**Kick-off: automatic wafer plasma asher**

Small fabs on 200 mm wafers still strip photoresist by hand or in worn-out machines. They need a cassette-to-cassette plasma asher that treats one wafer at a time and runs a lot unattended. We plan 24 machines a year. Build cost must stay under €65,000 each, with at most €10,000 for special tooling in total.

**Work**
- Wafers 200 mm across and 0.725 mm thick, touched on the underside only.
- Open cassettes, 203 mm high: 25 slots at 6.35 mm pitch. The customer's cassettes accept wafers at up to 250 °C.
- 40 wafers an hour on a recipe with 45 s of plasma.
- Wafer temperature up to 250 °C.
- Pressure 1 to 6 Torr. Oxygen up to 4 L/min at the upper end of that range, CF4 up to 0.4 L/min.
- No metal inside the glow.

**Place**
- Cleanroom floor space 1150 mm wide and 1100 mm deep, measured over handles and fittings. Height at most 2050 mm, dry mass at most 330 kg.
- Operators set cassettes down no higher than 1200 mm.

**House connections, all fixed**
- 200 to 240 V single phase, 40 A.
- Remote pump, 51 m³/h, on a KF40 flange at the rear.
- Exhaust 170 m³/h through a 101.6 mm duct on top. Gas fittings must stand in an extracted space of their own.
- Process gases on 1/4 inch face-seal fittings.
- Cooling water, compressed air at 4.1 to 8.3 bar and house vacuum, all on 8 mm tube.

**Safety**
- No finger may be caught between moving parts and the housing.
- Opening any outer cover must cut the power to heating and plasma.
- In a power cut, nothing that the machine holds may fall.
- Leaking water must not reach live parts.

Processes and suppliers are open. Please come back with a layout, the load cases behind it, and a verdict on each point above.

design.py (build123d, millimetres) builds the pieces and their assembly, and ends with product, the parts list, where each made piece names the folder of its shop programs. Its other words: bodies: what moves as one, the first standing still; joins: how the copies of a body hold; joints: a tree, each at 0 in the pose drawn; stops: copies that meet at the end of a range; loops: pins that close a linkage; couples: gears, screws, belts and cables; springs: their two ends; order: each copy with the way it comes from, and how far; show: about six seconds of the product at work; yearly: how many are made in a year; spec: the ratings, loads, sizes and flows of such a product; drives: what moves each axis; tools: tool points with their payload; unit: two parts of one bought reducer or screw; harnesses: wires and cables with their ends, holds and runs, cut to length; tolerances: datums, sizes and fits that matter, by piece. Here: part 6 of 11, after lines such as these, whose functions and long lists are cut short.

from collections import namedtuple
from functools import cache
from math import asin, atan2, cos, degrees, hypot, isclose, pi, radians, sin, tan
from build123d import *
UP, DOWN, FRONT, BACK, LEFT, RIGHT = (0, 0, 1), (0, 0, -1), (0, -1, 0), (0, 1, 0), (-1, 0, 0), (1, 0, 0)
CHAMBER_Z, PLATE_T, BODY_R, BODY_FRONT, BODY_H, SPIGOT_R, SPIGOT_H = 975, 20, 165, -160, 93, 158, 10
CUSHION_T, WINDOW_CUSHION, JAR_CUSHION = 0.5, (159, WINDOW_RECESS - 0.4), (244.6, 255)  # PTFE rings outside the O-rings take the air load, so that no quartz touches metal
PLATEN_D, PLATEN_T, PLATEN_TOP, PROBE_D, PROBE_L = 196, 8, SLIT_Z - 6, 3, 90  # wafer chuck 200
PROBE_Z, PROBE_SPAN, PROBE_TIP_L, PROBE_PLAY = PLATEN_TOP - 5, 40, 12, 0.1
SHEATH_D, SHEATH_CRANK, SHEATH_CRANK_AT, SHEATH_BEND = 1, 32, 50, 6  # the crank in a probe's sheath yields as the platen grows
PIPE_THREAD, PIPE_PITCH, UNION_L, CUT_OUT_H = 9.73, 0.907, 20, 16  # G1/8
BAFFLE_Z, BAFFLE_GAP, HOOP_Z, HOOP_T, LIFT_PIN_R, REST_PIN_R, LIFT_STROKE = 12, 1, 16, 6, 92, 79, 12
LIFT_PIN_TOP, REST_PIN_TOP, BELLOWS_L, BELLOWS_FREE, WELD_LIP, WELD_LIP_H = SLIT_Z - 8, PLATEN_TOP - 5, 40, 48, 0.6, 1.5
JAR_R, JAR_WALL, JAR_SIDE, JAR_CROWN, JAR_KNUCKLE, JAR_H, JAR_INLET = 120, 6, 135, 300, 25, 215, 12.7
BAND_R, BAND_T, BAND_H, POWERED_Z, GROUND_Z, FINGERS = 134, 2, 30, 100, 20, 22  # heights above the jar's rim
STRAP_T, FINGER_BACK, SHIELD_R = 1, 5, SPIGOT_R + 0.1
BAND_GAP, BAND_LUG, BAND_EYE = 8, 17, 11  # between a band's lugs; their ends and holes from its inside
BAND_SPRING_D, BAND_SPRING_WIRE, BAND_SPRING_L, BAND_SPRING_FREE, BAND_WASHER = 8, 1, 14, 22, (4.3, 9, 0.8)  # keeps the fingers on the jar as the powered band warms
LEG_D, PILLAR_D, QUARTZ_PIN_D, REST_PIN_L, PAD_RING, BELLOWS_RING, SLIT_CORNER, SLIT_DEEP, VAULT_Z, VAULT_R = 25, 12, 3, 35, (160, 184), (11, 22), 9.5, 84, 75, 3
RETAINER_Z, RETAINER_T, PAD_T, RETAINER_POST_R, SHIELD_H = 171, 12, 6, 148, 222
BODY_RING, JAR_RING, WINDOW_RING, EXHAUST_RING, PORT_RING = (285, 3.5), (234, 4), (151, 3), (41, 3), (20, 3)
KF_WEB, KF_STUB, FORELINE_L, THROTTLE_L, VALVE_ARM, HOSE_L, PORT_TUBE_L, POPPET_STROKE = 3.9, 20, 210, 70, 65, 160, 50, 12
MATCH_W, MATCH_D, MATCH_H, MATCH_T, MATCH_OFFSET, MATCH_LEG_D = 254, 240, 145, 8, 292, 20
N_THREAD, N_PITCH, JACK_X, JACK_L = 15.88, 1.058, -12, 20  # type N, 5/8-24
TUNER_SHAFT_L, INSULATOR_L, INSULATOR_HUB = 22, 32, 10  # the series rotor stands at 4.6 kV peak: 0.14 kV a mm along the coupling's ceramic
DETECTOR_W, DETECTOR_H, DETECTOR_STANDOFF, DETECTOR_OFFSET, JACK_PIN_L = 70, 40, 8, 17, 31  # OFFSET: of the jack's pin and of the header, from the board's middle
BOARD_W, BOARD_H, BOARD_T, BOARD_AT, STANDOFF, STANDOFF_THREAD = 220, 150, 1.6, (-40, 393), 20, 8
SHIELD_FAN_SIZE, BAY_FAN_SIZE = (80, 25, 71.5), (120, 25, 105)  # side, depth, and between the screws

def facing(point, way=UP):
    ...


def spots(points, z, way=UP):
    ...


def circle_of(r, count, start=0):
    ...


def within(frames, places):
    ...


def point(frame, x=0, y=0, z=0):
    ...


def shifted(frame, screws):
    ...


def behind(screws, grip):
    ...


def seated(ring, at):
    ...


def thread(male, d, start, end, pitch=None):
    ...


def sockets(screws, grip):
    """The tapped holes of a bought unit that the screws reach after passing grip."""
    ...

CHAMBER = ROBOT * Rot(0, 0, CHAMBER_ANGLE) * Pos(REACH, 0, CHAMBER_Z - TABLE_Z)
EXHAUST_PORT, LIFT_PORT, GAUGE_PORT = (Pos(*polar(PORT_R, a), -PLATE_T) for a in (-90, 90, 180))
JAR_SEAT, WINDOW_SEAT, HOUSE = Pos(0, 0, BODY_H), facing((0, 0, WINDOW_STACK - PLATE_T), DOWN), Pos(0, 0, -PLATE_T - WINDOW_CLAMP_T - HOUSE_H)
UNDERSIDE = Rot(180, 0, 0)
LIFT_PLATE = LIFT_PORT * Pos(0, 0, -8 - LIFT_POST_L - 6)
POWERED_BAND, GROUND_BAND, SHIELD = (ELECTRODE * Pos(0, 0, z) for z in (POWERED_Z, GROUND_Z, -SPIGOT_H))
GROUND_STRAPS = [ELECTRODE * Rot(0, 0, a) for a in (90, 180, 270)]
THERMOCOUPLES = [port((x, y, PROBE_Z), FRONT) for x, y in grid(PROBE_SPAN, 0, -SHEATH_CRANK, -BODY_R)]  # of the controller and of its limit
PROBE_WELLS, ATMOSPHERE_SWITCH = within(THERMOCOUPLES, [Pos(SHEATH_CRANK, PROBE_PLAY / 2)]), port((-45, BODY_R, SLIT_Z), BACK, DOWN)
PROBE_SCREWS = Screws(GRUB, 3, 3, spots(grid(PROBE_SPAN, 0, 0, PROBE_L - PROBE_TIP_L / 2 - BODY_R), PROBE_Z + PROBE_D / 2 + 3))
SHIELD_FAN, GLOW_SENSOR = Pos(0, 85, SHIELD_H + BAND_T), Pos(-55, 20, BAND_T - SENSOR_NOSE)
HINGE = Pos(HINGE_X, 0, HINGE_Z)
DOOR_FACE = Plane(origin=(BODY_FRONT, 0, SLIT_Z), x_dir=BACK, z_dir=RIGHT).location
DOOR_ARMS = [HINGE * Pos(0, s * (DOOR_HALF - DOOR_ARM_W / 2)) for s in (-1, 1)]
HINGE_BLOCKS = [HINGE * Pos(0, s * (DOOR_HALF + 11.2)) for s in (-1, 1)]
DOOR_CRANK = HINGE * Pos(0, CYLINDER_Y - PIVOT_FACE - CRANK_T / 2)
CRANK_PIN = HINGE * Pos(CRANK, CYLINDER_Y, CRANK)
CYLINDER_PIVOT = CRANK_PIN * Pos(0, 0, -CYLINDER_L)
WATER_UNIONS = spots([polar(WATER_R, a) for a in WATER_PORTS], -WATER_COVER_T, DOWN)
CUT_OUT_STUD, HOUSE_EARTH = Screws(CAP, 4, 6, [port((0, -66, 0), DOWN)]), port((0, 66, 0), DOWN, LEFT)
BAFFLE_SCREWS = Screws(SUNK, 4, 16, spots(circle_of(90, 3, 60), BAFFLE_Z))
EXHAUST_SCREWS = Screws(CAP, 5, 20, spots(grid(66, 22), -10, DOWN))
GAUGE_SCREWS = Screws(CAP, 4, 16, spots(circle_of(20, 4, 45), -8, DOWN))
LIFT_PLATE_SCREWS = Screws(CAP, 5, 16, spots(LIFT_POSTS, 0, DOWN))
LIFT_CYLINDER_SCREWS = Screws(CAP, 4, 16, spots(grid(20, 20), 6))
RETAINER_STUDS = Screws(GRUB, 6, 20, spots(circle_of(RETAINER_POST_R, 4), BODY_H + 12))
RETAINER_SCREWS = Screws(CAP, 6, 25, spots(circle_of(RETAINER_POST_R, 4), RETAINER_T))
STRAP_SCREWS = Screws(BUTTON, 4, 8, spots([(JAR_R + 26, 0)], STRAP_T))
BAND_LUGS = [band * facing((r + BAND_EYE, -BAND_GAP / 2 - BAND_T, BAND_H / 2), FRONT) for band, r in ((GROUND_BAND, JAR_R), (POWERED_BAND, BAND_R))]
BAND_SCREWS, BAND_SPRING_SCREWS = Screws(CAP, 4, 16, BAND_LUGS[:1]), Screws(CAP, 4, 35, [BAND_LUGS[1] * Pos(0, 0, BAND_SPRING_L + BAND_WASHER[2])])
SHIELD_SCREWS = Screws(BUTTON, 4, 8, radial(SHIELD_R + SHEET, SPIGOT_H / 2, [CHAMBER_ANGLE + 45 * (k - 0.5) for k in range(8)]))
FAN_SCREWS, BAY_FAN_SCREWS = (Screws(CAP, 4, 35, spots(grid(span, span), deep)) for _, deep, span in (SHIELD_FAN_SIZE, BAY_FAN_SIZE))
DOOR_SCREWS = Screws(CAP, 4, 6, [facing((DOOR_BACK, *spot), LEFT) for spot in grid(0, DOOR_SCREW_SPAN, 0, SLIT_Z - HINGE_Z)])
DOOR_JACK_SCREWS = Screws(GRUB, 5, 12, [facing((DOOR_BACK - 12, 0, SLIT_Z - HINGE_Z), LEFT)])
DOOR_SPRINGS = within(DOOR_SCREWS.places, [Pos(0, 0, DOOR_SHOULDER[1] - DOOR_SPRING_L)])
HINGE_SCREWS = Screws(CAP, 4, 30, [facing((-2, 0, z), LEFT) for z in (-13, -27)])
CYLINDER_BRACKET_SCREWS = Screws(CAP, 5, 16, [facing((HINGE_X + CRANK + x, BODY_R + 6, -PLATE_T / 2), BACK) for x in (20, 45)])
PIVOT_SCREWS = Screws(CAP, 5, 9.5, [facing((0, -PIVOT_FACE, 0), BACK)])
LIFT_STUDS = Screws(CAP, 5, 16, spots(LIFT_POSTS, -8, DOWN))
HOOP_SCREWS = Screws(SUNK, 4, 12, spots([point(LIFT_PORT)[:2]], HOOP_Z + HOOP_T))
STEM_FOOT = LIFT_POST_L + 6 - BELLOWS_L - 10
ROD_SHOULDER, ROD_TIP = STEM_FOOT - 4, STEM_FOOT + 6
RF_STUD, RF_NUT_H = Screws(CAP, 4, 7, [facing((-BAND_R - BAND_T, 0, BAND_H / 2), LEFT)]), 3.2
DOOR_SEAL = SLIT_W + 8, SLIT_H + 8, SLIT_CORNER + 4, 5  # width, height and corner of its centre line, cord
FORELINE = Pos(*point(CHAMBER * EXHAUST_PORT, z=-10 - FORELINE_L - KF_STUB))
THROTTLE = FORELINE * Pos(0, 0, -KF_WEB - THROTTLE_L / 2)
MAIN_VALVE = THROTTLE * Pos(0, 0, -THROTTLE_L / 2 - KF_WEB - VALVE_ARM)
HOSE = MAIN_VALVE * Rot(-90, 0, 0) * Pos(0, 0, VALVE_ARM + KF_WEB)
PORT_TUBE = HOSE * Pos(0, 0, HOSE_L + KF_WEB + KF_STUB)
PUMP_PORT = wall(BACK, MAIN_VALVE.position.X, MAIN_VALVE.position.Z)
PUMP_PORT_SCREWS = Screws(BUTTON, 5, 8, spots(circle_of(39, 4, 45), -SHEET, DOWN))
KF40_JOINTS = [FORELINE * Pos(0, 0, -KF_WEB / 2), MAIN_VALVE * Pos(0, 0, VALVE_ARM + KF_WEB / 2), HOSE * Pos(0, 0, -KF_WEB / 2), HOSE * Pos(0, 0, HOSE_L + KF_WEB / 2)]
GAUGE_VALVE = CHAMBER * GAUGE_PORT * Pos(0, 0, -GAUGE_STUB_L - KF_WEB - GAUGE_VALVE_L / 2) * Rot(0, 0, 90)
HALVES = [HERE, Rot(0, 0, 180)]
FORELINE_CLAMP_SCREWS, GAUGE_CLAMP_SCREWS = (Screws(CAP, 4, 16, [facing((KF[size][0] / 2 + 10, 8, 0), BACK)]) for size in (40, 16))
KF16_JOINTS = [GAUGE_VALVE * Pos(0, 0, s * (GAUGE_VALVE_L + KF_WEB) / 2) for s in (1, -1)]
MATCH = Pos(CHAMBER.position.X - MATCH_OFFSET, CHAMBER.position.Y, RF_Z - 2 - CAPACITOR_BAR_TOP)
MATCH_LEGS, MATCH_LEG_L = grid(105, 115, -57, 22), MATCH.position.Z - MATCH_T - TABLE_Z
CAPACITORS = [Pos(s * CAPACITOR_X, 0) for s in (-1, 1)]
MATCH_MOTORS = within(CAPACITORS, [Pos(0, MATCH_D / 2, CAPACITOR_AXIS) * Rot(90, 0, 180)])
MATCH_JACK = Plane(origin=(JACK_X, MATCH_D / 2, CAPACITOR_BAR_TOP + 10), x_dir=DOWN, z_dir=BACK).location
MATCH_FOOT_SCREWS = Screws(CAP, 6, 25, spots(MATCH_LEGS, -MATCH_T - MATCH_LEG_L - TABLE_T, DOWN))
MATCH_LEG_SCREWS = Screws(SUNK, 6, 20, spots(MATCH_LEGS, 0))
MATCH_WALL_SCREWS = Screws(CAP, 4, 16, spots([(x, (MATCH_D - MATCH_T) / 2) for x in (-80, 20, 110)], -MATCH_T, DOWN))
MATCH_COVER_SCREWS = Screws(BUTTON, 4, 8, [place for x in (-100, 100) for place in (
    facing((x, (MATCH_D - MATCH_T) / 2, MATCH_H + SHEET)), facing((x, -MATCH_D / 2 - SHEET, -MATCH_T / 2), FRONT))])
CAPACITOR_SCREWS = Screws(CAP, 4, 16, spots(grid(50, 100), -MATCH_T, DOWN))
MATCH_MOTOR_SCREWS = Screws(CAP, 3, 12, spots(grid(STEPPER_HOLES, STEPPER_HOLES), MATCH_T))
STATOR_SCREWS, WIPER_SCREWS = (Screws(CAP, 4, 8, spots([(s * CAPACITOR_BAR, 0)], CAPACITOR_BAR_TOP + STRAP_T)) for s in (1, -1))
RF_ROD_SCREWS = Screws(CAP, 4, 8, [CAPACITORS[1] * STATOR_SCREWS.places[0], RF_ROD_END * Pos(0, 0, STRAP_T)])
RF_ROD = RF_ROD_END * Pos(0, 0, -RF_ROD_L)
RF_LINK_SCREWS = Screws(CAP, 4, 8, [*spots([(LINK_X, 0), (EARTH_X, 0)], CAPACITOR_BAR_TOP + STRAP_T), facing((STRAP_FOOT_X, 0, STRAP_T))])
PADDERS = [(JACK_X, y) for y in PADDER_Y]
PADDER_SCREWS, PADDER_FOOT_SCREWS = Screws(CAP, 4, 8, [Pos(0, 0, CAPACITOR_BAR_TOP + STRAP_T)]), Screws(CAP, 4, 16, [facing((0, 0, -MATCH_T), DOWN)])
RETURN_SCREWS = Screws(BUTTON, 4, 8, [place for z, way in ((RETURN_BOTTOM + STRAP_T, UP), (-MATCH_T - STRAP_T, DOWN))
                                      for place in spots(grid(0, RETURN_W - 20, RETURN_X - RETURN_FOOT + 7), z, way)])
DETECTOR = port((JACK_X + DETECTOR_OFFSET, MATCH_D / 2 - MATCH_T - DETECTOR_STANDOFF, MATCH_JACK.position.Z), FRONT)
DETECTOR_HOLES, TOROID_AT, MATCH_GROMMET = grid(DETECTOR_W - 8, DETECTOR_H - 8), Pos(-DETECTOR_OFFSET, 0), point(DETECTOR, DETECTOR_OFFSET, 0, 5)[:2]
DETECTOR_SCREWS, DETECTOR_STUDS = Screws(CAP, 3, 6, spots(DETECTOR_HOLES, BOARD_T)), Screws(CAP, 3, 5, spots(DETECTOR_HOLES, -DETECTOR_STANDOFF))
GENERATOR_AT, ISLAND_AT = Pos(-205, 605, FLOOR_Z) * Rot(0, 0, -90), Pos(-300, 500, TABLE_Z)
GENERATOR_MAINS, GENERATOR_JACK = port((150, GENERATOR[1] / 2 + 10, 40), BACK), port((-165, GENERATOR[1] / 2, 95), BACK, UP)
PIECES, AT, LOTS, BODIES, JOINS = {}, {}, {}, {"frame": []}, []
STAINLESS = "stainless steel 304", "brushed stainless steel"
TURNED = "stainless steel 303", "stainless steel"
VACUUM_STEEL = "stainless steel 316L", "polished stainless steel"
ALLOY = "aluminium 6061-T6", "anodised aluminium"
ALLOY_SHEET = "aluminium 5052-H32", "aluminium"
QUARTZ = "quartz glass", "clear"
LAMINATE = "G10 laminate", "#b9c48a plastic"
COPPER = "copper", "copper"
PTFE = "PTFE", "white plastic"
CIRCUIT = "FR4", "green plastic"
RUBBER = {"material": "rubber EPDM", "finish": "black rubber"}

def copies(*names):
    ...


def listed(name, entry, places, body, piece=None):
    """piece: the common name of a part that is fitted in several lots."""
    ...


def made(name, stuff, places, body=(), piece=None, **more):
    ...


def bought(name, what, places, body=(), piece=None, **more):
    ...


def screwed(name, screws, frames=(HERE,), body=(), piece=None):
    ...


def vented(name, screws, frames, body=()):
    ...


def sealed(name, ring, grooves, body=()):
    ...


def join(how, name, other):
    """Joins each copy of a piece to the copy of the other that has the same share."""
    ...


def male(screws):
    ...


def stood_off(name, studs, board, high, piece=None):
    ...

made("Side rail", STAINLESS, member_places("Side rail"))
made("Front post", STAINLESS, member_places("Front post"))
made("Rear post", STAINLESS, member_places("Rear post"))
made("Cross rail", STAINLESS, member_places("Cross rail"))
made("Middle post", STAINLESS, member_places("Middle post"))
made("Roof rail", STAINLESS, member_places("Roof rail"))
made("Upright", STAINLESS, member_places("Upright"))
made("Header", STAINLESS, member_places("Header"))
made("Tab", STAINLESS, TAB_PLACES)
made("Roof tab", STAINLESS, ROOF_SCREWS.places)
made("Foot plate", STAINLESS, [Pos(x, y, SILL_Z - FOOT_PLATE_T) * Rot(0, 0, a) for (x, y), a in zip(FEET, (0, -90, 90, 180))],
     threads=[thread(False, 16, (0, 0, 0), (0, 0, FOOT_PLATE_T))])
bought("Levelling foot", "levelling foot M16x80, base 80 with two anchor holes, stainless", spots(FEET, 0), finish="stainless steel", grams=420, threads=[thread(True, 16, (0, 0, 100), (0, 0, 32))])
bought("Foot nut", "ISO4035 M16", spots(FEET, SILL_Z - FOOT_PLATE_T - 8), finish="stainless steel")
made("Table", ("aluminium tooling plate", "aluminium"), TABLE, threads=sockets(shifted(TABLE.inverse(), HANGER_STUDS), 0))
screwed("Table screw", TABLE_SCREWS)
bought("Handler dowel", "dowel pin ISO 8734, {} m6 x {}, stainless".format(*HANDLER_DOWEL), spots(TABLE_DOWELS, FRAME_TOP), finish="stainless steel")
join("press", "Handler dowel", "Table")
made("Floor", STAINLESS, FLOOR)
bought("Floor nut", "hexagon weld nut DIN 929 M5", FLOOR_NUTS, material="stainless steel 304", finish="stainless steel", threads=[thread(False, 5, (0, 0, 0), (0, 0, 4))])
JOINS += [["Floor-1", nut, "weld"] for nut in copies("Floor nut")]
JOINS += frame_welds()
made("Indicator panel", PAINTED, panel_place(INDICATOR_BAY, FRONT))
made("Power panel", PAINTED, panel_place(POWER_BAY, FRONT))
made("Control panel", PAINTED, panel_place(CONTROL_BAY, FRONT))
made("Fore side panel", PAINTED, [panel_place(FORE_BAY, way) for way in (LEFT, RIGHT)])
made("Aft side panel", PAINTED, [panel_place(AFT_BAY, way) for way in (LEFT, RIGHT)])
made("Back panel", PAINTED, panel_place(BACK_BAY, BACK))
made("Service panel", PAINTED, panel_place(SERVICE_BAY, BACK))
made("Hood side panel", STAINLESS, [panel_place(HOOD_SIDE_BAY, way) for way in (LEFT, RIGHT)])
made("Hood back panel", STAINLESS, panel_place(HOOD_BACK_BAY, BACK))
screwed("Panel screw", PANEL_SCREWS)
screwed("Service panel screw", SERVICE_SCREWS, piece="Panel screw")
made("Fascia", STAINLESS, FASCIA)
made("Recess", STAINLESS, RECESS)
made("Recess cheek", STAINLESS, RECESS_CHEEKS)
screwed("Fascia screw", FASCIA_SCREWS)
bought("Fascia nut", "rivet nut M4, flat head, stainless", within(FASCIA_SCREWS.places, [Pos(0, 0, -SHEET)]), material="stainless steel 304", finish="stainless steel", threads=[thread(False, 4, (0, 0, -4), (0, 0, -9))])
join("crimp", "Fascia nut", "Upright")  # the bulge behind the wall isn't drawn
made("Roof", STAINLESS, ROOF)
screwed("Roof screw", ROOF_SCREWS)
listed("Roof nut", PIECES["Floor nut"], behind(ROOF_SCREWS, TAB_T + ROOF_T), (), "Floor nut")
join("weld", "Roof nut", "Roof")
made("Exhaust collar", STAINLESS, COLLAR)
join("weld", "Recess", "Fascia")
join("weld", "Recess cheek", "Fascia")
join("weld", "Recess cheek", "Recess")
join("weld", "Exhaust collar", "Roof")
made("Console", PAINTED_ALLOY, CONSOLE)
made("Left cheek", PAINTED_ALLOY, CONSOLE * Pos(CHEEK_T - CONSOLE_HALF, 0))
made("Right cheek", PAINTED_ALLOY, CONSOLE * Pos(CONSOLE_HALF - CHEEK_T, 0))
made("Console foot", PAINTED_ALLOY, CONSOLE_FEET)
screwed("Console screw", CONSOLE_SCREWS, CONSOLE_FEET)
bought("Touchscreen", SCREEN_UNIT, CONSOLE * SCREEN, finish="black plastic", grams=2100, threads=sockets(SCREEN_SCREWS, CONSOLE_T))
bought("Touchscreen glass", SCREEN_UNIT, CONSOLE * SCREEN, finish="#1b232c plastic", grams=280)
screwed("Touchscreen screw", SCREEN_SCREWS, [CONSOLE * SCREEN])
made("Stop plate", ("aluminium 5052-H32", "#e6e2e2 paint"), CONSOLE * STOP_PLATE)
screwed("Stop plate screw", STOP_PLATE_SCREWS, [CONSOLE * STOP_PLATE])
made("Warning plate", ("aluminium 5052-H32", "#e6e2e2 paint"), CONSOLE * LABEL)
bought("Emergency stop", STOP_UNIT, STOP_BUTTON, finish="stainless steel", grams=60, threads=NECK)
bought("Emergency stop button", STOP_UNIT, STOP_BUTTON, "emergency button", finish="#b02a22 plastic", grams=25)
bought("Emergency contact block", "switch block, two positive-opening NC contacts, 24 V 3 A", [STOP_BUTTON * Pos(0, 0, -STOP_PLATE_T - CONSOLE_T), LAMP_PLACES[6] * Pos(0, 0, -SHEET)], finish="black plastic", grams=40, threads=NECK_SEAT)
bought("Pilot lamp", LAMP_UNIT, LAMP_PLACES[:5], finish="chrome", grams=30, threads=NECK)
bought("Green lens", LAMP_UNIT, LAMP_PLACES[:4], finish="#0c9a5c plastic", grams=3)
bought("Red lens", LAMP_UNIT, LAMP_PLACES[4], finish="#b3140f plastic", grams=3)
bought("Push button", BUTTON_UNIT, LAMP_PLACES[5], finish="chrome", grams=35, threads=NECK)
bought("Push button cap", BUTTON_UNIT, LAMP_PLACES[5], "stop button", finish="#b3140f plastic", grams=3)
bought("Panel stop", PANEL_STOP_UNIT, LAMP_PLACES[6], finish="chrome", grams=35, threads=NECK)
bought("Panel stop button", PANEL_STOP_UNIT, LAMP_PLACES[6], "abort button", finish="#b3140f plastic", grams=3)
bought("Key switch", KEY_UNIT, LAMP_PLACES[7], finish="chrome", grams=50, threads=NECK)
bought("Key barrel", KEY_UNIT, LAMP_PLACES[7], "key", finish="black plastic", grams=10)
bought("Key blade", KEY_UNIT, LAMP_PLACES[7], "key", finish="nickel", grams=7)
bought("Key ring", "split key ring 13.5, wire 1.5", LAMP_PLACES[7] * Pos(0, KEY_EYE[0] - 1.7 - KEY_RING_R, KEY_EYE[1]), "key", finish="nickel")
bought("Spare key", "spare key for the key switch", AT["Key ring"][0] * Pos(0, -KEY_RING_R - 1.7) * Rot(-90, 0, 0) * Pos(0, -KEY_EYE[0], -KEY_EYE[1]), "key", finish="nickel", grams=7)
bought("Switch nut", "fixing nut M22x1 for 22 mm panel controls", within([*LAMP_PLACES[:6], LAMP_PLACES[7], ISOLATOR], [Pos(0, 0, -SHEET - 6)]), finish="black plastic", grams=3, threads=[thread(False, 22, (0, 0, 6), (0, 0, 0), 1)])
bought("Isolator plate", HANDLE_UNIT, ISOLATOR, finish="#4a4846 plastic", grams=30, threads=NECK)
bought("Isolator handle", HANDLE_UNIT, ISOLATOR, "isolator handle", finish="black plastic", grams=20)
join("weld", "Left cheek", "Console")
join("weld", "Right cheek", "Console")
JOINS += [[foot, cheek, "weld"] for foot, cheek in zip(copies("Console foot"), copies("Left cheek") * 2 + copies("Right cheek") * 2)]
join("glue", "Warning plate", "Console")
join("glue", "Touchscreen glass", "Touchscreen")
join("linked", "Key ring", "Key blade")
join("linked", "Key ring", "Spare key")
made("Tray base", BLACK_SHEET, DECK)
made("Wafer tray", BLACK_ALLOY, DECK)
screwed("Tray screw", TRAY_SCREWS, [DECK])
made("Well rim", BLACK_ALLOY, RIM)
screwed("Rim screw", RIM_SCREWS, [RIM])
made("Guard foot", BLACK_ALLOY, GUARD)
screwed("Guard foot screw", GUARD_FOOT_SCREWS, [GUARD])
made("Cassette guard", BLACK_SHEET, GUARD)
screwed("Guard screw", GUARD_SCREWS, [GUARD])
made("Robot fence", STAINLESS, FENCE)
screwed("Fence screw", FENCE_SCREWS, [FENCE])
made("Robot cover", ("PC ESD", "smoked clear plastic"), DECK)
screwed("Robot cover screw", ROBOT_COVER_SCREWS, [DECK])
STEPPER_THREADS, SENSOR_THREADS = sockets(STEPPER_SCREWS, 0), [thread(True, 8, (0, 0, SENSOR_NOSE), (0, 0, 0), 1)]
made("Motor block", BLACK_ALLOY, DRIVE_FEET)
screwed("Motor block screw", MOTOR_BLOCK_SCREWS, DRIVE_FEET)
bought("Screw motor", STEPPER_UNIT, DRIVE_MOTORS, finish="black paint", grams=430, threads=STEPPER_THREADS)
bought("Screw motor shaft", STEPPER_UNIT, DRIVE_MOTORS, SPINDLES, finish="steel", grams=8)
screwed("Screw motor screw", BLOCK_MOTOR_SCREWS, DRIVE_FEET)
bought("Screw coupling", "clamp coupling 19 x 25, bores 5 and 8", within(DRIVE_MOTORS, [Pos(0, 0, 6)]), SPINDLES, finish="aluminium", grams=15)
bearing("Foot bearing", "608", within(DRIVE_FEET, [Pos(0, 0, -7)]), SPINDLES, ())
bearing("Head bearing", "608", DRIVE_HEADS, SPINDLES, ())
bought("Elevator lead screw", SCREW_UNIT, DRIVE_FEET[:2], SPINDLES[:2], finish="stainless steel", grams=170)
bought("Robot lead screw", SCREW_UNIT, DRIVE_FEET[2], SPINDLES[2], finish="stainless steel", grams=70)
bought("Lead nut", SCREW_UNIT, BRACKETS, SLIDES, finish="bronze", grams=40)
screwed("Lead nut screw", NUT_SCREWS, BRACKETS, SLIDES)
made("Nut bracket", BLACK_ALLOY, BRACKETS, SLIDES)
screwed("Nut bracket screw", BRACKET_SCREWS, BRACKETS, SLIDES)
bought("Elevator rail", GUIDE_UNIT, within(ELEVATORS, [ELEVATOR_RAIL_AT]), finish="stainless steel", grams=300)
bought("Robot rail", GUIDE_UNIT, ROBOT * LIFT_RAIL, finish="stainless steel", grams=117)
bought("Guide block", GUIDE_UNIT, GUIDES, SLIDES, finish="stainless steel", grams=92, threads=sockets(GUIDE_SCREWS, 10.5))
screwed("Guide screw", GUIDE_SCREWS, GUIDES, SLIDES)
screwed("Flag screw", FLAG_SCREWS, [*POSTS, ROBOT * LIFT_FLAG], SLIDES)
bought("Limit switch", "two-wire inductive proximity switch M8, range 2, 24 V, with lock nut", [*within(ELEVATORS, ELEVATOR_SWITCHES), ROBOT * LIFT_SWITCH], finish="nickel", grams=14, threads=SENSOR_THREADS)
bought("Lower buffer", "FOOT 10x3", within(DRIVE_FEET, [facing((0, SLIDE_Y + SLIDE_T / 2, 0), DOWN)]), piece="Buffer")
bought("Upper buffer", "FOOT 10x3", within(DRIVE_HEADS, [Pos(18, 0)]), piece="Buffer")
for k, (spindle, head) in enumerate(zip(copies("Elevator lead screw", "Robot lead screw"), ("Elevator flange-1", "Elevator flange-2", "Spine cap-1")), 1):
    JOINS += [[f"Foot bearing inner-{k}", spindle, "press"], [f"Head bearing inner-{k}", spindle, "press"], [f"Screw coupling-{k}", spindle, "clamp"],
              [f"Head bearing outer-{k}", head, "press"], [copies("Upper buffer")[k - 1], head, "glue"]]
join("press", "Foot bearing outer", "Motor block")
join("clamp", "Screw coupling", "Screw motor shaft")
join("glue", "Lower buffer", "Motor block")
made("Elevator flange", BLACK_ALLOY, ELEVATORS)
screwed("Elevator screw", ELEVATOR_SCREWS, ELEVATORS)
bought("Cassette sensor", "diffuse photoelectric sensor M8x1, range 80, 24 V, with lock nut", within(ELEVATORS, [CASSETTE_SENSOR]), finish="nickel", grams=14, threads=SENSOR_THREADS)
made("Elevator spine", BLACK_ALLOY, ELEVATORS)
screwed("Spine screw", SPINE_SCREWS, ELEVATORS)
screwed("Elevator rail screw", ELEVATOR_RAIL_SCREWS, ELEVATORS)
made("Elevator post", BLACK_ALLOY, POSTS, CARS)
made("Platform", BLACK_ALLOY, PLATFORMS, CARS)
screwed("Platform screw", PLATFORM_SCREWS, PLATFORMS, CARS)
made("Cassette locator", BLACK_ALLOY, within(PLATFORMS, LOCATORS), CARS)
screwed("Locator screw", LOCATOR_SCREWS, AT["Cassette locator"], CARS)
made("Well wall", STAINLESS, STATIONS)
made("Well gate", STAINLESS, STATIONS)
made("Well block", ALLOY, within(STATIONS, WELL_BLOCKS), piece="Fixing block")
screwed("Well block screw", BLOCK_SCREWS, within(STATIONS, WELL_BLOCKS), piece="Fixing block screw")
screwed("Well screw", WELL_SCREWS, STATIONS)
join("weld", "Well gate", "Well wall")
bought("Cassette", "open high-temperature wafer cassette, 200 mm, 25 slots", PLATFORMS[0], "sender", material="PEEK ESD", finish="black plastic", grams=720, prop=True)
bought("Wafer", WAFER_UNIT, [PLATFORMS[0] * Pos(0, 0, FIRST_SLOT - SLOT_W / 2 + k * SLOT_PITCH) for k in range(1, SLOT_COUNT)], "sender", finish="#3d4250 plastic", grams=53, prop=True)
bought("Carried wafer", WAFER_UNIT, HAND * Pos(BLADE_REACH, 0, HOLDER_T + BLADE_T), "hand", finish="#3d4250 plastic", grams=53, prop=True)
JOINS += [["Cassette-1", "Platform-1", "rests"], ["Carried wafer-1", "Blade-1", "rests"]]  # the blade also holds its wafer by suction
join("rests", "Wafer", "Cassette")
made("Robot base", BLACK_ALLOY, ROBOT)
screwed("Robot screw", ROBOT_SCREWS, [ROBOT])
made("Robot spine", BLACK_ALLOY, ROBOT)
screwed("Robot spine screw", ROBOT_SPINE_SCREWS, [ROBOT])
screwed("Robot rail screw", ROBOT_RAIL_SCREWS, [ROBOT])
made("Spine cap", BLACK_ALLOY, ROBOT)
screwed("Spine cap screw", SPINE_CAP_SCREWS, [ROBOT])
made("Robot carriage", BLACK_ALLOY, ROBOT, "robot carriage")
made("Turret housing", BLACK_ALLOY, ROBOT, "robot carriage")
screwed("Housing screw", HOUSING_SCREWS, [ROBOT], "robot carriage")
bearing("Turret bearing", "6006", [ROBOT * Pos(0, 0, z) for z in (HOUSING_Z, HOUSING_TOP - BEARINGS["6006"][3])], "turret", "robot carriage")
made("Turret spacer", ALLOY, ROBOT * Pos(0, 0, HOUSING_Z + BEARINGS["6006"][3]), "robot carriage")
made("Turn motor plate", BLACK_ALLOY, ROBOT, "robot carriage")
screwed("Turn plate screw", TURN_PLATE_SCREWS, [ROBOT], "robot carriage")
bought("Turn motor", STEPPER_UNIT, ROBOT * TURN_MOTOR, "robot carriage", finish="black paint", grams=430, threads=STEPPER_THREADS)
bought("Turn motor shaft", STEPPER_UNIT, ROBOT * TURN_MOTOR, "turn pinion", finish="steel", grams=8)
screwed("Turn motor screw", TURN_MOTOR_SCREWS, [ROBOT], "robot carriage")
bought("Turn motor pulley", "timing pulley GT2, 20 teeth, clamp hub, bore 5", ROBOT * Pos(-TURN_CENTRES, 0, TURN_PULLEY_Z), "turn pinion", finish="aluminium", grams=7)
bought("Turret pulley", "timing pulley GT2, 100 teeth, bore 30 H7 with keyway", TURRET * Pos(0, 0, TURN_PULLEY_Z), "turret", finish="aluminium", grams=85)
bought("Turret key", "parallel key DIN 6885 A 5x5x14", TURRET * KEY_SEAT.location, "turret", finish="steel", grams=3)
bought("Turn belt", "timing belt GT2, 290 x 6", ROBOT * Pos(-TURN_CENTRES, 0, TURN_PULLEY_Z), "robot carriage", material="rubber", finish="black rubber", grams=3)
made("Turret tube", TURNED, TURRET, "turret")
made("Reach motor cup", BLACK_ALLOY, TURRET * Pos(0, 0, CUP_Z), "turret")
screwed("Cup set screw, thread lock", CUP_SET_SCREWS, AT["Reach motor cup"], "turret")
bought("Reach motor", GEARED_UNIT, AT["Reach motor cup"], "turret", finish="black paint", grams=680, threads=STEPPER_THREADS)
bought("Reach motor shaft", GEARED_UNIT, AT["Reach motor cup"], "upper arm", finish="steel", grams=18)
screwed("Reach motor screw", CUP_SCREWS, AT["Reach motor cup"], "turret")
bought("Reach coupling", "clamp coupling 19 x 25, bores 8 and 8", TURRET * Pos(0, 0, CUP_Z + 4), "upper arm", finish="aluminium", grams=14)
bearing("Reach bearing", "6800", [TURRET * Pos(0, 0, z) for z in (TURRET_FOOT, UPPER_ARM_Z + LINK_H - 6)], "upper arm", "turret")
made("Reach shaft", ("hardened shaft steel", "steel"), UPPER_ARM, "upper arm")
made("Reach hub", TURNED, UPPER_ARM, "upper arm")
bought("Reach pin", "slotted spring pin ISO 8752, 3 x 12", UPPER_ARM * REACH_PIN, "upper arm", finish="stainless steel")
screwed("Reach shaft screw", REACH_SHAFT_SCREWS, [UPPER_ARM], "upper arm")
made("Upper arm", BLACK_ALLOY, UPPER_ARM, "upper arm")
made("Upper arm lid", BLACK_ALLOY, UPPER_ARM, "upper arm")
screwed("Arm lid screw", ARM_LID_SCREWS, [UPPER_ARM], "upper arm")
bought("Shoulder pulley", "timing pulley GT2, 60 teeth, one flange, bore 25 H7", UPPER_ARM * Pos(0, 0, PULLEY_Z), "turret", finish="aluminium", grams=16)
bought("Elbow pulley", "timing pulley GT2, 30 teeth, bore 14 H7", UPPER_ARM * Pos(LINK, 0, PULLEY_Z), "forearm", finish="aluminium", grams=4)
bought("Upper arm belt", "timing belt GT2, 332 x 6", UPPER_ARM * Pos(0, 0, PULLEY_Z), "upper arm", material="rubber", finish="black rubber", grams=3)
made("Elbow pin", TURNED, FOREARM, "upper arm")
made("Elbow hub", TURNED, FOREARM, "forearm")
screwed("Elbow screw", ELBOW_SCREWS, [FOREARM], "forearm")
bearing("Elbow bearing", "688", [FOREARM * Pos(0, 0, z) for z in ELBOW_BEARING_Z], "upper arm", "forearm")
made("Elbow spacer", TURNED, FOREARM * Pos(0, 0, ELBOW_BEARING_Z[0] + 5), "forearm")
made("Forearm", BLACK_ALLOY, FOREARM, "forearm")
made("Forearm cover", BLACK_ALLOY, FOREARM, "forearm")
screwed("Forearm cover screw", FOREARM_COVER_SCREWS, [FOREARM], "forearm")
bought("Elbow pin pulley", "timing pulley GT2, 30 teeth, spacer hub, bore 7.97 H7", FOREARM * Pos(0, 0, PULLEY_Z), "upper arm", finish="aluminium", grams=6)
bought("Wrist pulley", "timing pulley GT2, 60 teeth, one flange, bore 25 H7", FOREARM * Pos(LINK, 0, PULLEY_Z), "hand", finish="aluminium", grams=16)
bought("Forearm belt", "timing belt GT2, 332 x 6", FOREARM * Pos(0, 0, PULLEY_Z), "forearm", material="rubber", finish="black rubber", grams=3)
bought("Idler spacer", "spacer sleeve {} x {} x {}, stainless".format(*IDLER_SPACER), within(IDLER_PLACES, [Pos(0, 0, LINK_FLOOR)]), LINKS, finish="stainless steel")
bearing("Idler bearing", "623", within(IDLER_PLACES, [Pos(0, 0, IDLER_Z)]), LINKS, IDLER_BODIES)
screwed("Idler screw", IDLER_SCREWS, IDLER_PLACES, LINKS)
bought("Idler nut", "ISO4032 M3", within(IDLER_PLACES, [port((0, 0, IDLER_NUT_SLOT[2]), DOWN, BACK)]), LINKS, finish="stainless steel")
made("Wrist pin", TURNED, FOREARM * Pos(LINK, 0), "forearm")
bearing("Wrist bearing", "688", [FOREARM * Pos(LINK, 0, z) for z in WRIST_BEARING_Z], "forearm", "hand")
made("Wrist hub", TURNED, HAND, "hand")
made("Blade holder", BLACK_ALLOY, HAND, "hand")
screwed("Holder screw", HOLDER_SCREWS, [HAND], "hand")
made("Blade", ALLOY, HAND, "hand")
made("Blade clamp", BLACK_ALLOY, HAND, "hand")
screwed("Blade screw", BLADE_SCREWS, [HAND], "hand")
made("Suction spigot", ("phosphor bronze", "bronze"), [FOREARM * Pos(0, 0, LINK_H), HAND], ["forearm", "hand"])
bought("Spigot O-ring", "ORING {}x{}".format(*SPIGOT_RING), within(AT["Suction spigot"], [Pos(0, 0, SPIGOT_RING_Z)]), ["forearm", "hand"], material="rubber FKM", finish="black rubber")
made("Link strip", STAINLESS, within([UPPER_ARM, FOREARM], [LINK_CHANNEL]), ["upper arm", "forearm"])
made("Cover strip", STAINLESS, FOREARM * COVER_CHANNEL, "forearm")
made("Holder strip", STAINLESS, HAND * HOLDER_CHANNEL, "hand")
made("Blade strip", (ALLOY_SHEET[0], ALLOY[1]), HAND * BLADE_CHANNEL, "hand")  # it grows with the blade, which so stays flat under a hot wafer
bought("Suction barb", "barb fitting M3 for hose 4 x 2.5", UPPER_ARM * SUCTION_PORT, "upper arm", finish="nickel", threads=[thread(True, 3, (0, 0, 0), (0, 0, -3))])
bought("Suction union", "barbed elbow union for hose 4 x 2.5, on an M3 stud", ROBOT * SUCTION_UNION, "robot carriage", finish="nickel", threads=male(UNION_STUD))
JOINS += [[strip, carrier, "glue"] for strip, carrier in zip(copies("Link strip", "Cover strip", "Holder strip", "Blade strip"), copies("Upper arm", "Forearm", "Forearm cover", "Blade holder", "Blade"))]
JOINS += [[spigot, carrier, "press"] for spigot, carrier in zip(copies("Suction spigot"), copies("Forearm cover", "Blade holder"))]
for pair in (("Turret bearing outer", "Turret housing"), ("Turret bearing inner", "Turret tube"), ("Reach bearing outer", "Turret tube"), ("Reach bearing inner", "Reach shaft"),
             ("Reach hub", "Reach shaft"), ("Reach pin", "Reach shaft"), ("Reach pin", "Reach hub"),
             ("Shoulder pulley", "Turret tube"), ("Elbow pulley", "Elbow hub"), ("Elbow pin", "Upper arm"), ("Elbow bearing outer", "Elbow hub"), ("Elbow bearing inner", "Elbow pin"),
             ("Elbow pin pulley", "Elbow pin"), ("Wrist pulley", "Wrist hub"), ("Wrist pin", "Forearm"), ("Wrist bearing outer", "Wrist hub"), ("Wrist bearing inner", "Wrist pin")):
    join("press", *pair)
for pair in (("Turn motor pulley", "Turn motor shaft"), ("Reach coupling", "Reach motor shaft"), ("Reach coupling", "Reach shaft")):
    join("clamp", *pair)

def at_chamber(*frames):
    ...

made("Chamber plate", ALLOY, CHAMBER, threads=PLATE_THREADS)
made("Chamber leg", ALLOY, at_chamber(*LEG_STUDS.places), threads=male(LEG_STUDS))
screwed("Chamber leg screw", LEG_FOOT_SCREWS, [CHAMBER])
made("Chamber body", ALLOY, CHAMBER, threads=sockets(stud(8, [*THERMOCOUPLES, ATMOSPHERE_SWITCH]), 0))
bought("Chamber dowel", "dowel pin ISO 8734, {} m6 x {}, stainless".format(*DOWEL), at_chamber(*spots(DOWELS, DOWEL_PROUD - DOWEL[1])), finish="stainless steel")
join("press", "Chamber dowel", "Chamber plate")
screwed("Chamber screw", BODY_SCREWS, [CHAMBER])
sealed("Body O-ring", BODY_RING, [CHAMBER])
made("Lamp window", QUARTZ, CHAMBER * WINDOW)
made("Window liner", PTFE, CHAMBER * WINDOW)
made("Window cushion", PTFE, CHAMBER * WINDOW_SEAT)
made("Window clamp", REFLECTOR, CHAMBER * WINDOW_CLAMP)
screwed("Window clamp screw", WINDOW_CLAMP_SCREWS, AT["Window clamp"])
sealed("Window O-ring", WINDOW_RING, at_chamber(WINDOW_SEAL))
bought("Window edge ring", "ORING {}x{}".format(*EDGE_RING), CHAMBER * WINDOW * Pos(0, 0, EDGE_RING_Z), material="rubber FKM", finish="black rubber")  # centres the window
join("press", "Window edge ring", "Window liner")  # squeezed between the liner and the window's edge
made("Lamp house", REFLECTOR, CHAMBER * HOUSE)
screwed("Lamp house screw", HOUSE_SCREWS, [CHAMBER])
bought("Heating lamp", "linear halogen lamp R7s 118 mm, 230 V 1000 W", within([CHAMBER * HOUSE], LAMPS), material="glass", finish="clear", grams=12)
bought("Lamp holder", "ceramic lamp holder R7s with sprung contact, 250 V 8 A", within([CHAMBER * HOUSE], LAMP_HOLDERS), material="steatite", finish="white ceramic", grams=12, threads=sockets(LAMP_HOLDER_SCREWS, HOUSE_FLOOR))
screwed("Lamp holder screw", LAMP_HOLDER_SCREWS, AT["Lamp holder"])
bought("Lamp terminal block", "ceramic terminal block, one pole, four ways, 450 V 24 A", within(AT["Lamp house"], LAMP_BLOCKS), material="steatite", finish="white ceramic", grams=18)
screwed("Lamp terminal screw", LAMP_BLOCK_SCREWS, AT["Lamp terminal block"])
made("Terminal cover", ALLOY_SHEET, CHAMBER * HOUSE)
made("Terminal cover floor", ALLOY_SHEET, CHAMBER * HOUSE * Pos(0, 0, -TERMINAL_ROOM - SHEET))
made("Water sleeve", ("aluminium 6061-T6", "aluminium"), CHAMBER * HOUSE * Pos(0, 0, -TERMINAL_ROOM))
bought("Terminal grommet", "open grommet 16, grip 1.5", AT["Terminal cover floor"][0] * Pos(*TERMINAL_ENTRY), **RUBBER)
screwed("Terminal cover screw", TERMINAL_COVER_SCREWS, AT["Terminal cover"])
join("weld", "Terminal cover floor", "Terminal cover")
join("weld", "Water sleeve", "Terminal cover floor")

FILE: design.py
made("Water cover", ("aluminium 6061-T6", "aluminium"), CHAMBER * HOUSE)
join("weld", "Water cover", "Lamp house")
made("Sleeve gasket", ("foam", "#b5523a rubber"), CHAMBER * HOUSE * UNDERSIDE)  # closed-cell silicone sponge, self-adhesive
join("glue", "Sleeve gasket", "Lamp house")
bought("Water union", "compression union G1/8 with seal, for 8 mm tube", within(AT["Water cover"], WATER_UNIONS), finish="nickel", grams=14, threads=[thread(True, PIPE_THREAD, (0, 0, 0), (0, 0, -6), PIPE_PITCH)])
bought("Thermal cut-out", "thermal cut-out 100 C with manual reset, 250 V 16 A, on an M4 stud", within(AT["Lamp house"], CUT_OUT_STUD.places), finish="white ceramic", grams=9, threads=male(CUT_OUT_STUD))
PROBE_UNIT = f"mineral-insulated thermocouple type K, pliable sheath {SHEATH_D} with nickel tip {PROBE_D} x {PROBE_TIP_L}, on a sealed M8 vacuum feedthrough"
bought("Thermocouple", PROBE_UNIT, at_chamber(*THERMOCOUPLES), finish="stainless steel", grams=18, threads=[thread(True, 8, (0, 0, 0), (0, 0, -8))])
bought("Thermocouple sheath", PROBE_UNIT, AT["Thermocouple"], finish="stainless steel", grams=1.5)
screwed("Probe set screw", PROBE_SCREWS, [CHAMBER])  # presses the tip onto the bare floor of its well
bought("Atmosphere switch", "pressure switch set at 740 Torr, 316L diaphragm, sealed M8 stud, 24 V 1 A", CHAMBER * ATMOSPHERE_SWITCH, finish="stainless steel", grams=60,
       threads=[thread(True, 8, (0, 0, 0), (0, 0, -8))])
made("Baffle ring", ALLOY, CHAMBER)
vented("Baffle screw", BAFFLE_SCREWS, [CHAMBER])
made("Rest pin", QUARTZ, at_chamber(*spots(circle_of(REST_PIN_R, 3, 30), REST_PIN_TOP - REST_PIN_L)))
made("Platen", ALLOY, CHAMBER)
JOINS += [["Platen-1", pin, "rests"] for pin in copies("Rest pin")]
made("Jar cushion", PTFE, CHAMBER * JAR_SEAT * Pos(0, 0, -CUSHION_T))
made("Bell jar", QUARTZ, CHAMBER * JAR_SEAT)
sealed("Jar O-ring", JAR_RING, at_chamber(JAR_SEAT))
bought("Jar coupling", "O-ring quick coupling, clamps tube 12.7, weld socket 6, 316L", CHAMBER * JAR_SEAT * Pos(0, 0, JAR_H), finish="stainless steel", grams=70)
screwed("Retainer stud", RETAINER_STUDS, [CHAMBER])
made("Retainer post", LAMINATE, at_chamber(*spots(circle_of(RETAINER_POST_R, 4), BODY_H)))
made("Retaining ring", LAMINATE, CHAMBER * JAR_SEAT * Pos(0, 0, RETAINER_Z))
made("Retainer pad", ("silicone", "#b5523a rubber"), CHAMBER * JAR_SEAT * Pos(0, 0, RETAINER_Z - PAD_T))
screwed("Retainer screw", RETAINER_SCREWS, AT["Retaining ring"])
made("Ground band", ALLOY_SHEET, CHAMBER * GROUND_BAND)
made("Ground strap", ALLOY_SHEET, at_chamber(*GROUND_STRAPS))
screwed("Strap screw", STRAP_SCREWS, AT["Ground strap"])
made("Powered band", ALLOY_SHEET, CHAMBER * POWERED_BAND)
bought("Band weld nut", "hexagon weld nut M4, aluminium", AT["Powered band"][0] * RF_STUD.places[0] * Pos(0, 0, -BAND_T - 0.04) * UNDERSIDE, material="aluminium 5052-H32", finish="aluminium",
       threads=[thread(False, RF_STUD.d, (0, 0, 0), (0, 0, RF_NUT_H))])
made("Electrode finger", ALLOY_SHEET, [CHAMBER * POWERED_BAND * Rot(0, 0, 360 * (k + 0.5) / FINGERS) for k in range(FINGERS)])
screwed("Band screw", BAND_SCREWS, [CHAMBER])
screwed("Band spring screw", BAND_SPRING_SCREWS, [CHAMBER])
made("Band spring", ("stainless steel 304", "stainless steel"), CHAMBER * BAND_LUGS[1])
bought("Band washer", "ISO7089 M4", AT["Band spring"][0] * Pos(0, 0, BAND_SPRING_L), finish="stainless steel")
BAND_NUT_SEATS = within(at_chamber(*BAND_LUGS), [Pos(0, 0, -BAND_GAP - 2 * BAND_T) * UNDERSIDE])
listed("Lug weld nut", PIECES["Band weld nut"], BAND_NUT_SEATS[1], (), "Band weld nut")
join("weld", "Lug weld nut", "Powered band")
bought("Band nut", "ISO4032 M4", [BAND_NUT_SEATS[0], BAND_NUT_SEATS[1] * Pos(0, 0, RF_NUT_H)], finish="stainless steel")  # the second locks the spring's setting
JOINS += [["Electrode finger-1", "Bell jar-1", "clamp"]]  # band and fingers are one weldment, which the spring draws shut on the jar
made("RF shield", ALLOY_SHEET, CHAMBER * SHIELD)
made("Shield lid", ALLOY_SHEET, CHAMBER * SHIELD * Pos(0, 0, SHIELD_H))
screwed("Shield screw", SHIELD_SCREWS, AT["RF shield"])
bought("Shield fan", "fan 80 x 25, 24 V 3 W", CHAMBER * SHIELD * SHIELD_FAN, finish="black plastic", grams=85)
screwed("Fan screw", FAN_SCREWS, AT["Shield fan"])
bought("Fan nut", "ISO10511 M4", within(AT["Shield fan"], behind(FAN_SCREWS, SHIELD_FAN_SIZE[1] + BAND_T)), finish="stainless steel")
bought("Glow sensor", "end-point photodiode with filter and amplifier, M8x1, 24 V", AT["Shield lid"][0] * GLOW_SENSOR, finish="nickel", grams=14, threads=SENSOR_THREADS)
for how, *pair in (("rests", "Rest pin", "Baffle ring"), ("clamp", "Jar coupling", "Bell jar"), ("clamp", "Ground band", "Bell jar"), ("weld", "Ground strap", "Ground band"),
                   ("weld", "Electrode finger", "Powered band"), ("weld", "Band weld nut", "Powered band"), ("weld", "Shield lid", "RF shield")):
    join(how, *pair)
bought("Glow sensor nut", "lock nut M8x1", AT["Shield lid"][0] * Pos(*point(GLOW_SENSOR)[:2], -4), finish="nickel", grams=3, threads=[thread(False, 8, (0, 0, 4), (0, 0, 0), 1)])

# Wafer lift
LIFT_UNIT = "compact air cylinder, non-rotating, bore 20, stroke 12, with reed switches and flow restrictors"
made("Lift flange", VACUUM_STEEL, CHAMBER * LIFT_PORT)
sealed("Port O-ring", PORT_RING, at_chamber(LIFT_PORT, GAUGE_PORT))
made("Lift bellows", VACUUM_STEEL, CHAMBER * LIFT_PORT * Pos(0, 0, -8 - BELLOWS_L))
made("Lift stem", VACUUM_STEEL, CHAMBER * LIFT_PORT, "wafer lift", threads=[thread(False, 5, (0, 0, -18 - BELLOWS_L), (0, 0, -11 - BELLOWS_L))])
made("Lift hoop", ALLOY, CHAMBER, "wafer lift")
vented("Hoop screw", HOOP_SCREWS, [CHAMBER], "wafer lift")
made("Lift pin", QUARTZ, at_chamber(*spots(circle_of(LIFT_PIN_R, 3), HOOP_Z + 1)), "wafer lift")
made("Lift post", TURNED, within([CHAMBER * LIFT_PORT], LIFT_STUDS.places), threads=male(LIFT_STUDS))
made("Lift plate", ALLOY, CHAMBER * LIFT_PLATE)
screwed("Lift plate screw", LIFT_PLATE_SCREWS, AT["Lift plate"])
bought("Lift cylinder", LIFT_UNIT, AT["Lift plate"], finish="aluminium", grams=85, threads=sockets(LIFT_CYLINDER_SCREWS, 6))
bought("Lift rod", LIFT_UNIT, AT["Lift plate"], "wafer lift", finish="stainless steel", grams=25, threads=[thread(True, 5, (0, 0, ROD_SHOULDER), (0, 0, ROD_TIP))])
bought("Lift rod nut", "ISO4035 M5", CHAMBER * LIFT_PLATE * facing((0, 0, STEM_FOOT), DOWN), "wafer lift", finish="stainless steel")
screwed("Lift cylinder screw", LIFT_CYLINDER_SCREWS, AT["Lift plate"])
join("weld", "Lift bellows", "Lift flange")  # its other end is welded to the Lift stem, which is of another body
join("rests", "Lift pin", "Lift hoop")

# Door
DOOR_UNIT = "round air cylinder ISO 6432, bore 16, stroke 40, with bronze-bushed eyes, reed switches and flow restrictors"
made("Door", ALLOY, CHAMBER * DOOR_FACE, "door")
bought("Door seal", "O-ring 165 x 5, FKM", CHAMBER * seated(DOOR_SEAL[2:], DOOR_FACE), "door", material="rubber FKM", finish="black rubber", grams=19)
made("Door arm", ALLOY, at_chamber(*DOOR_ARMS), "door")

bought("Door screw", "shoulder screw 5 x 12, M4, with thread lock", within(AT["Door arm"], DOOR_SCREWS.places), "door", finish="stainless steel", grams=4, threads=male(DOOR_SCREWS))
made("Door spring", ("stainless steel 304", "stainless steel"), within(AT["Door arm"], DOOR_SPRINGS), "door")
screwed("Door jack screw, thread lock", DOOR_JACK_SCREWS, AT["Door arm"], "door")
made("Door shaft", TURNED, CHAMBER * HINGE, "door")
made("Door crank", ALLOY, CHAMBER * DOOR_CRANK, "door")
bought("Door pin", "slotted spring pin ISO 8752, 3 x 14", within(at_chamber(*DOOR_ARMS, DOOR_CRANK), [facing((7, 0, 0), LEFT)]), "door", finish="stainless steel")
made("Hinge block", ALLOY, at_chamber(*HINGE_BLOCKS))
screwed("Hinge screw", HINGE_SCREWS, AT["Hinge block"])
bought("Hinge bush", "flanged polymer bush 8 x 10 x 10", [place * facing((0, -10 * s, 0), (0, -s, 0)) for place, s in zip(AT["Hinge block"], (-1, 1))], material="PEEK", finish="#c9b98a plastic", grams=1)
made("Cylinder bracket", ALLOY, CHAMBER * CYLINDER_PIVOT)
screwed("Cylinder bracket screw", CYLINDER_BRACKET_SCREWS, [CHAMBER])
bought("Door cylinder", DOOR_UNIT, CHAMBER * CYLINDER_PIVOT, "door cylinder", finish="stainless steel", grams=85)
bought("Door rod", DOOR_UNIT, CHAMBER * CRANK_PIN, "door rod", finish="stainless steel", grams=45)
bought("Pivot screw", "shoulder screw 6 x 12, M5, with thread lock", within(at_chamber(CYLINDER_PIVOT, CRANK_PIN), PIVOT_SCREWS.places), ["frame", "door"], finish="stainless steel", grams=6, threads=male(PIVOT_SCREWS))
join("snap", "Door seal", "Door")  # past the lips of the dovetail
join("press", "Hinge bush", "Hinge block")  # bushes and spring pins are drawn at their fitted size
join("press", "Door pin", "Door shaft")
JOINS += [[pin, lever, "press"] for pin, lever in zip(copies("Door pin"), copies("Door arm", "Door crank"))]

# Foreline and gauge
THROTTLE_UNIT = "butterfly throttle valve KF40 with geared stepper motor and encoder, 24 V 10 W"
VALVE_UNIT = "angle valve KF40 with air cylinder, spring shut, bellows sealed"
made("Exhaust flange", VACUUM_STEEL, CHAMBER * EXHAUST_PORT)
sealed("Exhaust O-ring", EXHAUST_RING, AT["Exhaust flange"])
screwed("Exhaust screw", EXHAUST_SCREWS, AT["Exhaust flange"])
made("Foreline tube", VACUUM_STEEL, FORELINE * Pos(0, 0, KF_STUB))
made("Weld flange", VACUUM_STEEL, [FORELINE * UNDERSIDE, PORT_TUBE * Pos(0, 0, -KF_STUB) * UNDERSIDE, PORT_TUBE * Pos(0, 0, PORT_TUBE_L + KF_STUB)])
bought("Throttle valve", THROTTLE_UNIT, THROTTLE, finish="stainless steel", grams=1300)
bought("Throttle vane", THROTTLE_UNIT, THROTTLE, "throttle vane", finish="stainless steel", grams=35)
bought("Main valve", VALVE_UNIT, MAIN_VALVE, finish="aluminium", grams=1000)
bought("Main valve poppet", VALVE_UNIT, MAIN_VALVE, "poppet", finish="stainless steel", grams=180)
bought("Foreline hose", "flexible bellows KF40 x 160, 316L", HOSE, finish="stainless steel", grams=230)
made("Pump port tube", VACUUM_STEEL, PORT_TUBE)
made("Pump port plate", STAINLESS, PUMP_PORT)
screwed("Pump port screw", PUMP_PORT_SCREWS, [PUMP_PORT])
bought("Foreline ring", "KF40 centring ring with FKM O-ring", KF40_JOINTS, finish="black rubber", grams=20)
bought("Foreline clamp", "half of a bolted KF40 clamp", within(KF40_JOINTS, HALVES), finish="aluminium", grams=40, threads=sockets(shifted(HALVES[1], FORELINE_CLAMP_SCREWS), 9))
screwed("Foreline clamp screw", FORELINE_CLAMP_SCREWS, AT["Foreline clamp"])
made("Gauge stub", VACUUM_STEEL, CHAMBER * GAUGE_PORT)
screwed("Gauge screw", GAUGE_SCREWS, AT["Gauge stub"])
bought("Gauge valve", "inline isolation valve KF16, air operated", GAUGE_VALVE, finish="aluminium", grams=320)
bought("Manometer", "capacitance manometer 10 Torr, KF16, 24 V 1 W", Pos(*point(KF16_JOINTS[1], z=-KF_WEB / 2)), finish="stainless steel", grams=450)
bought("Gauge ring", "KF16 centring ring with FKM O-ring", KF16_JOINTS, finish="black rubber", grams=6)
bought("Gauge clamp", "half of a bolted KF16 clamp", within(KF16_JOINTS, HALVES), finish="aluminium", grams=20, threads=sockets(shifted(HALVES[1], GAUGE_CLAMP_SCREWS), 9))
screwed("Gauge clamp screw", GAUGE_CLAMP_SCREWS, AT["Gauge clamp"])
JOINS += [[*pair, "weld"] for pair in (("Foreline tube-1", "Exhaust flange-1"), ("Foreline tube-1", "Weld flange-1"), ("Pump port tube-1", "Weld flange-2"),
                                       ("Pump port tube-1", "Weld flange-3"), ("Pump port tube-1", "Pump port plate-1"))]
for clamps, line in (("Foreline clamp", ("Weld flange-1", "Throttle valve-1", "Main valve-1", "Foreline hose-1", "Weld flange-2")), ("Gauge clamp", ("Gauge stub-1", "Gauge valve-1", "Manometer-1"))):
    JOINS += [[clamp, flange, "clamp"] for k, clamp in enumerate(copies(clamps)) for flange in line[k // 2:k // 2 + 2]]

# Matching network: copy 1 is the shunt (load) capacitor, 2 the series (tune) one
CAPACITOR_UNIT = "variable RF capacitor 20 to 200 pF, 3 kV 12 A, with rotor wiper, on ceramic end plates"
TUNER_UNIT = "DC servo gear motor, 42 square, 100:1, with potentiometer, 24 V 6 W, 0.5 N m"
made("Match leg", ALLOY, within([MATCH], spots(MATCH_LEGS, -MATCH_T - MATCH_LEG_L)))
screwed("Match foot screw", MATCH_FOOT_SCREWS, [MATCH])
screwed("Match leg screw", MATCH_LEG_SCREWS, [MATCH])
made("Match base", ("aluminium 6061-T6", "aluminium"), MATCH)
made("Match wall", ("aluminium 6061-T6", "aluminium"), MATCH, threads=[thread(False, N_THREAD, point(MATCH_JACK), point(MATCH_JACK, z=-MATCH_T), N_PITCH)])
screwed("Match wall screw", MATCH_WALL_SCREWS, [MATCH])
made("Match cover", ALLOY_SHEET, MATCH)
screwed("Match cover screw", MATCH_COVER_SCREWS, [MATCH])
bought("Capacitor stator", CAPACITOR_UNIT, within([MATCH], CAPACITORS), finish="silver", grams=130, threads=sockets(STATOR_SCREWS, STRAP_T))
bought("Capacitor wiper", CAPACITOR_UNIT, AT["Capacitor stator"], finish="silver", grams=60, threads=sockets(WIPER_SCREWS, STRAP_T))
bought("Capacitor frame", CAPACITOR_UNIT, AT["Capacitor stator"], material="steatite", finish="white ceramic", grams=190, threads=sockets(CAPACITOR_SCREWS, MATCH_T))
bought("Capacitor rotor", CAPACITOR_UNIT, AT["Capacitor stator"], ["load rotor", "tune rotor"], finish="aluminium", grams=70)
screwed("Capacitor screw", CAPACITOR_SCREWS, AT["Capacitor stator"])
bought("Match motor", TUNER_UNIT, within([MATCH], MATCH_MOTORS), finish="black paint", grams=330, threads=STEPPER_THREADS)
bought("Match motor shaft", TUNER_UNIT, AT["Match motor"], ["load rotor", "tune rotor"], finish="steel", grams=20)
screwed("Match motor screw", MATCH_MOTOR_SCREWS, AT["Match motor"])
bought("Match coupling", f"insulating clamp coupling with solid steatite rod {INSULATOR_L} long, bores 8 and 8, 10 kV RF", within(AT["Match motor"], [Pos(0, 0, TUNER_SHAFT_L)]), ["load rotor", "tune rotor"],
       finish="white ceramic", grams=30)
made("Match coil", COPPER, MATCH)
made("RF rod", ("brass C360", "silver"), MATCH * RF_ROD, threads=male(RF_STUD))
made("RF strap", COPPER, MATCH)
screwed("RF rod screw", RF_ROD_SCREWS, [MATCH])
bought("RF jack", "type N bulkhead jack with extended pin, 50 ohm", MATCH * MATCH_JACK, finish="nickel", grams=35, threads=[thread(True, N_THREAD, (0, 0, 0), (0, 0, -12), N_PITCH), thread(True, N_THREAD, (0, 0, JACK_L), (0, 0, 6), N_PITCH)])
bought("RF plug", "type N right-angle plug, 50 ohm", within([MATCH * MATCH_JACK, GENERATOR_AT * GENERATOR_JACK], [Pos(0, 0, JACK_L)]), finish="nickel", grams=55, threads=[thread(False, N_THREAD, (0, 0, -9), (0, 0, 0), N_PITCH)])
made("RF link", COPPER, MATCH)
made("RF earth strap", COPPER, MATCH)
screwed("RF link screw", RF_LINK_SCREWS, [MATCH])
made("RF return strap", COPPER, MATCH)
screwed("RF return screw", RETURN_SCREWS, [MATCH])
made("Detector board", CIRCUIT, MATCH * DETECTOR)
bought("Current transformer", "RF current transformer, 40 turns on a ferrite toroid 16 x 8 x 7", MATCH * DETECTOR * TOROID_AT * Pos(0, 0, BOARD_T), finish="copper", grams=6)
stood_off("Detector standoff", DETECTOR_STUDS, MATCH * DETECTOR, DETECTOR_STANDOFF)
screwed("Detector screw", DETECTOR_SCREWS, AT["Detector board"], piece="Board screw")
bought("Match grommet", "open grommet 16, grip 8", MATCH * Pos(*MATCH_GROMMET, -MATCH_T), **RUBBER)
bought("Fixed capacitor", "ceramic transmitting capacitor 180 pF, 5 kV, 6 A", within([MATCH], spots(PADDERS, 0)), finish="#b5532a paint", grams=28,
       threads=sockets(PADDER_SCREWS, STRAP_T) + sockets(PADDER_FOOT_SCREWS, MATCH_T))
screwed("Fixed capacitor screw", PADDER_SCREWS, AT["Fixed capacitor"])
screwed("Fixed capacitor foot screw", PADDER_FOOT_SCREWS, AT["Fixed capacitor"])
JOINS += [[bar, "Match coil-1", "solder"] for bar in ("Capacitor stator-1", "Capacitor wiper-2")]
join("solder", "RF link", "RF jack")
join("solder", "Current transformer", "Detector board")
join("clamp", "Match coupling", "Match motor shaft")
join("clamp", "Match coupling", "Capacitor rotor")
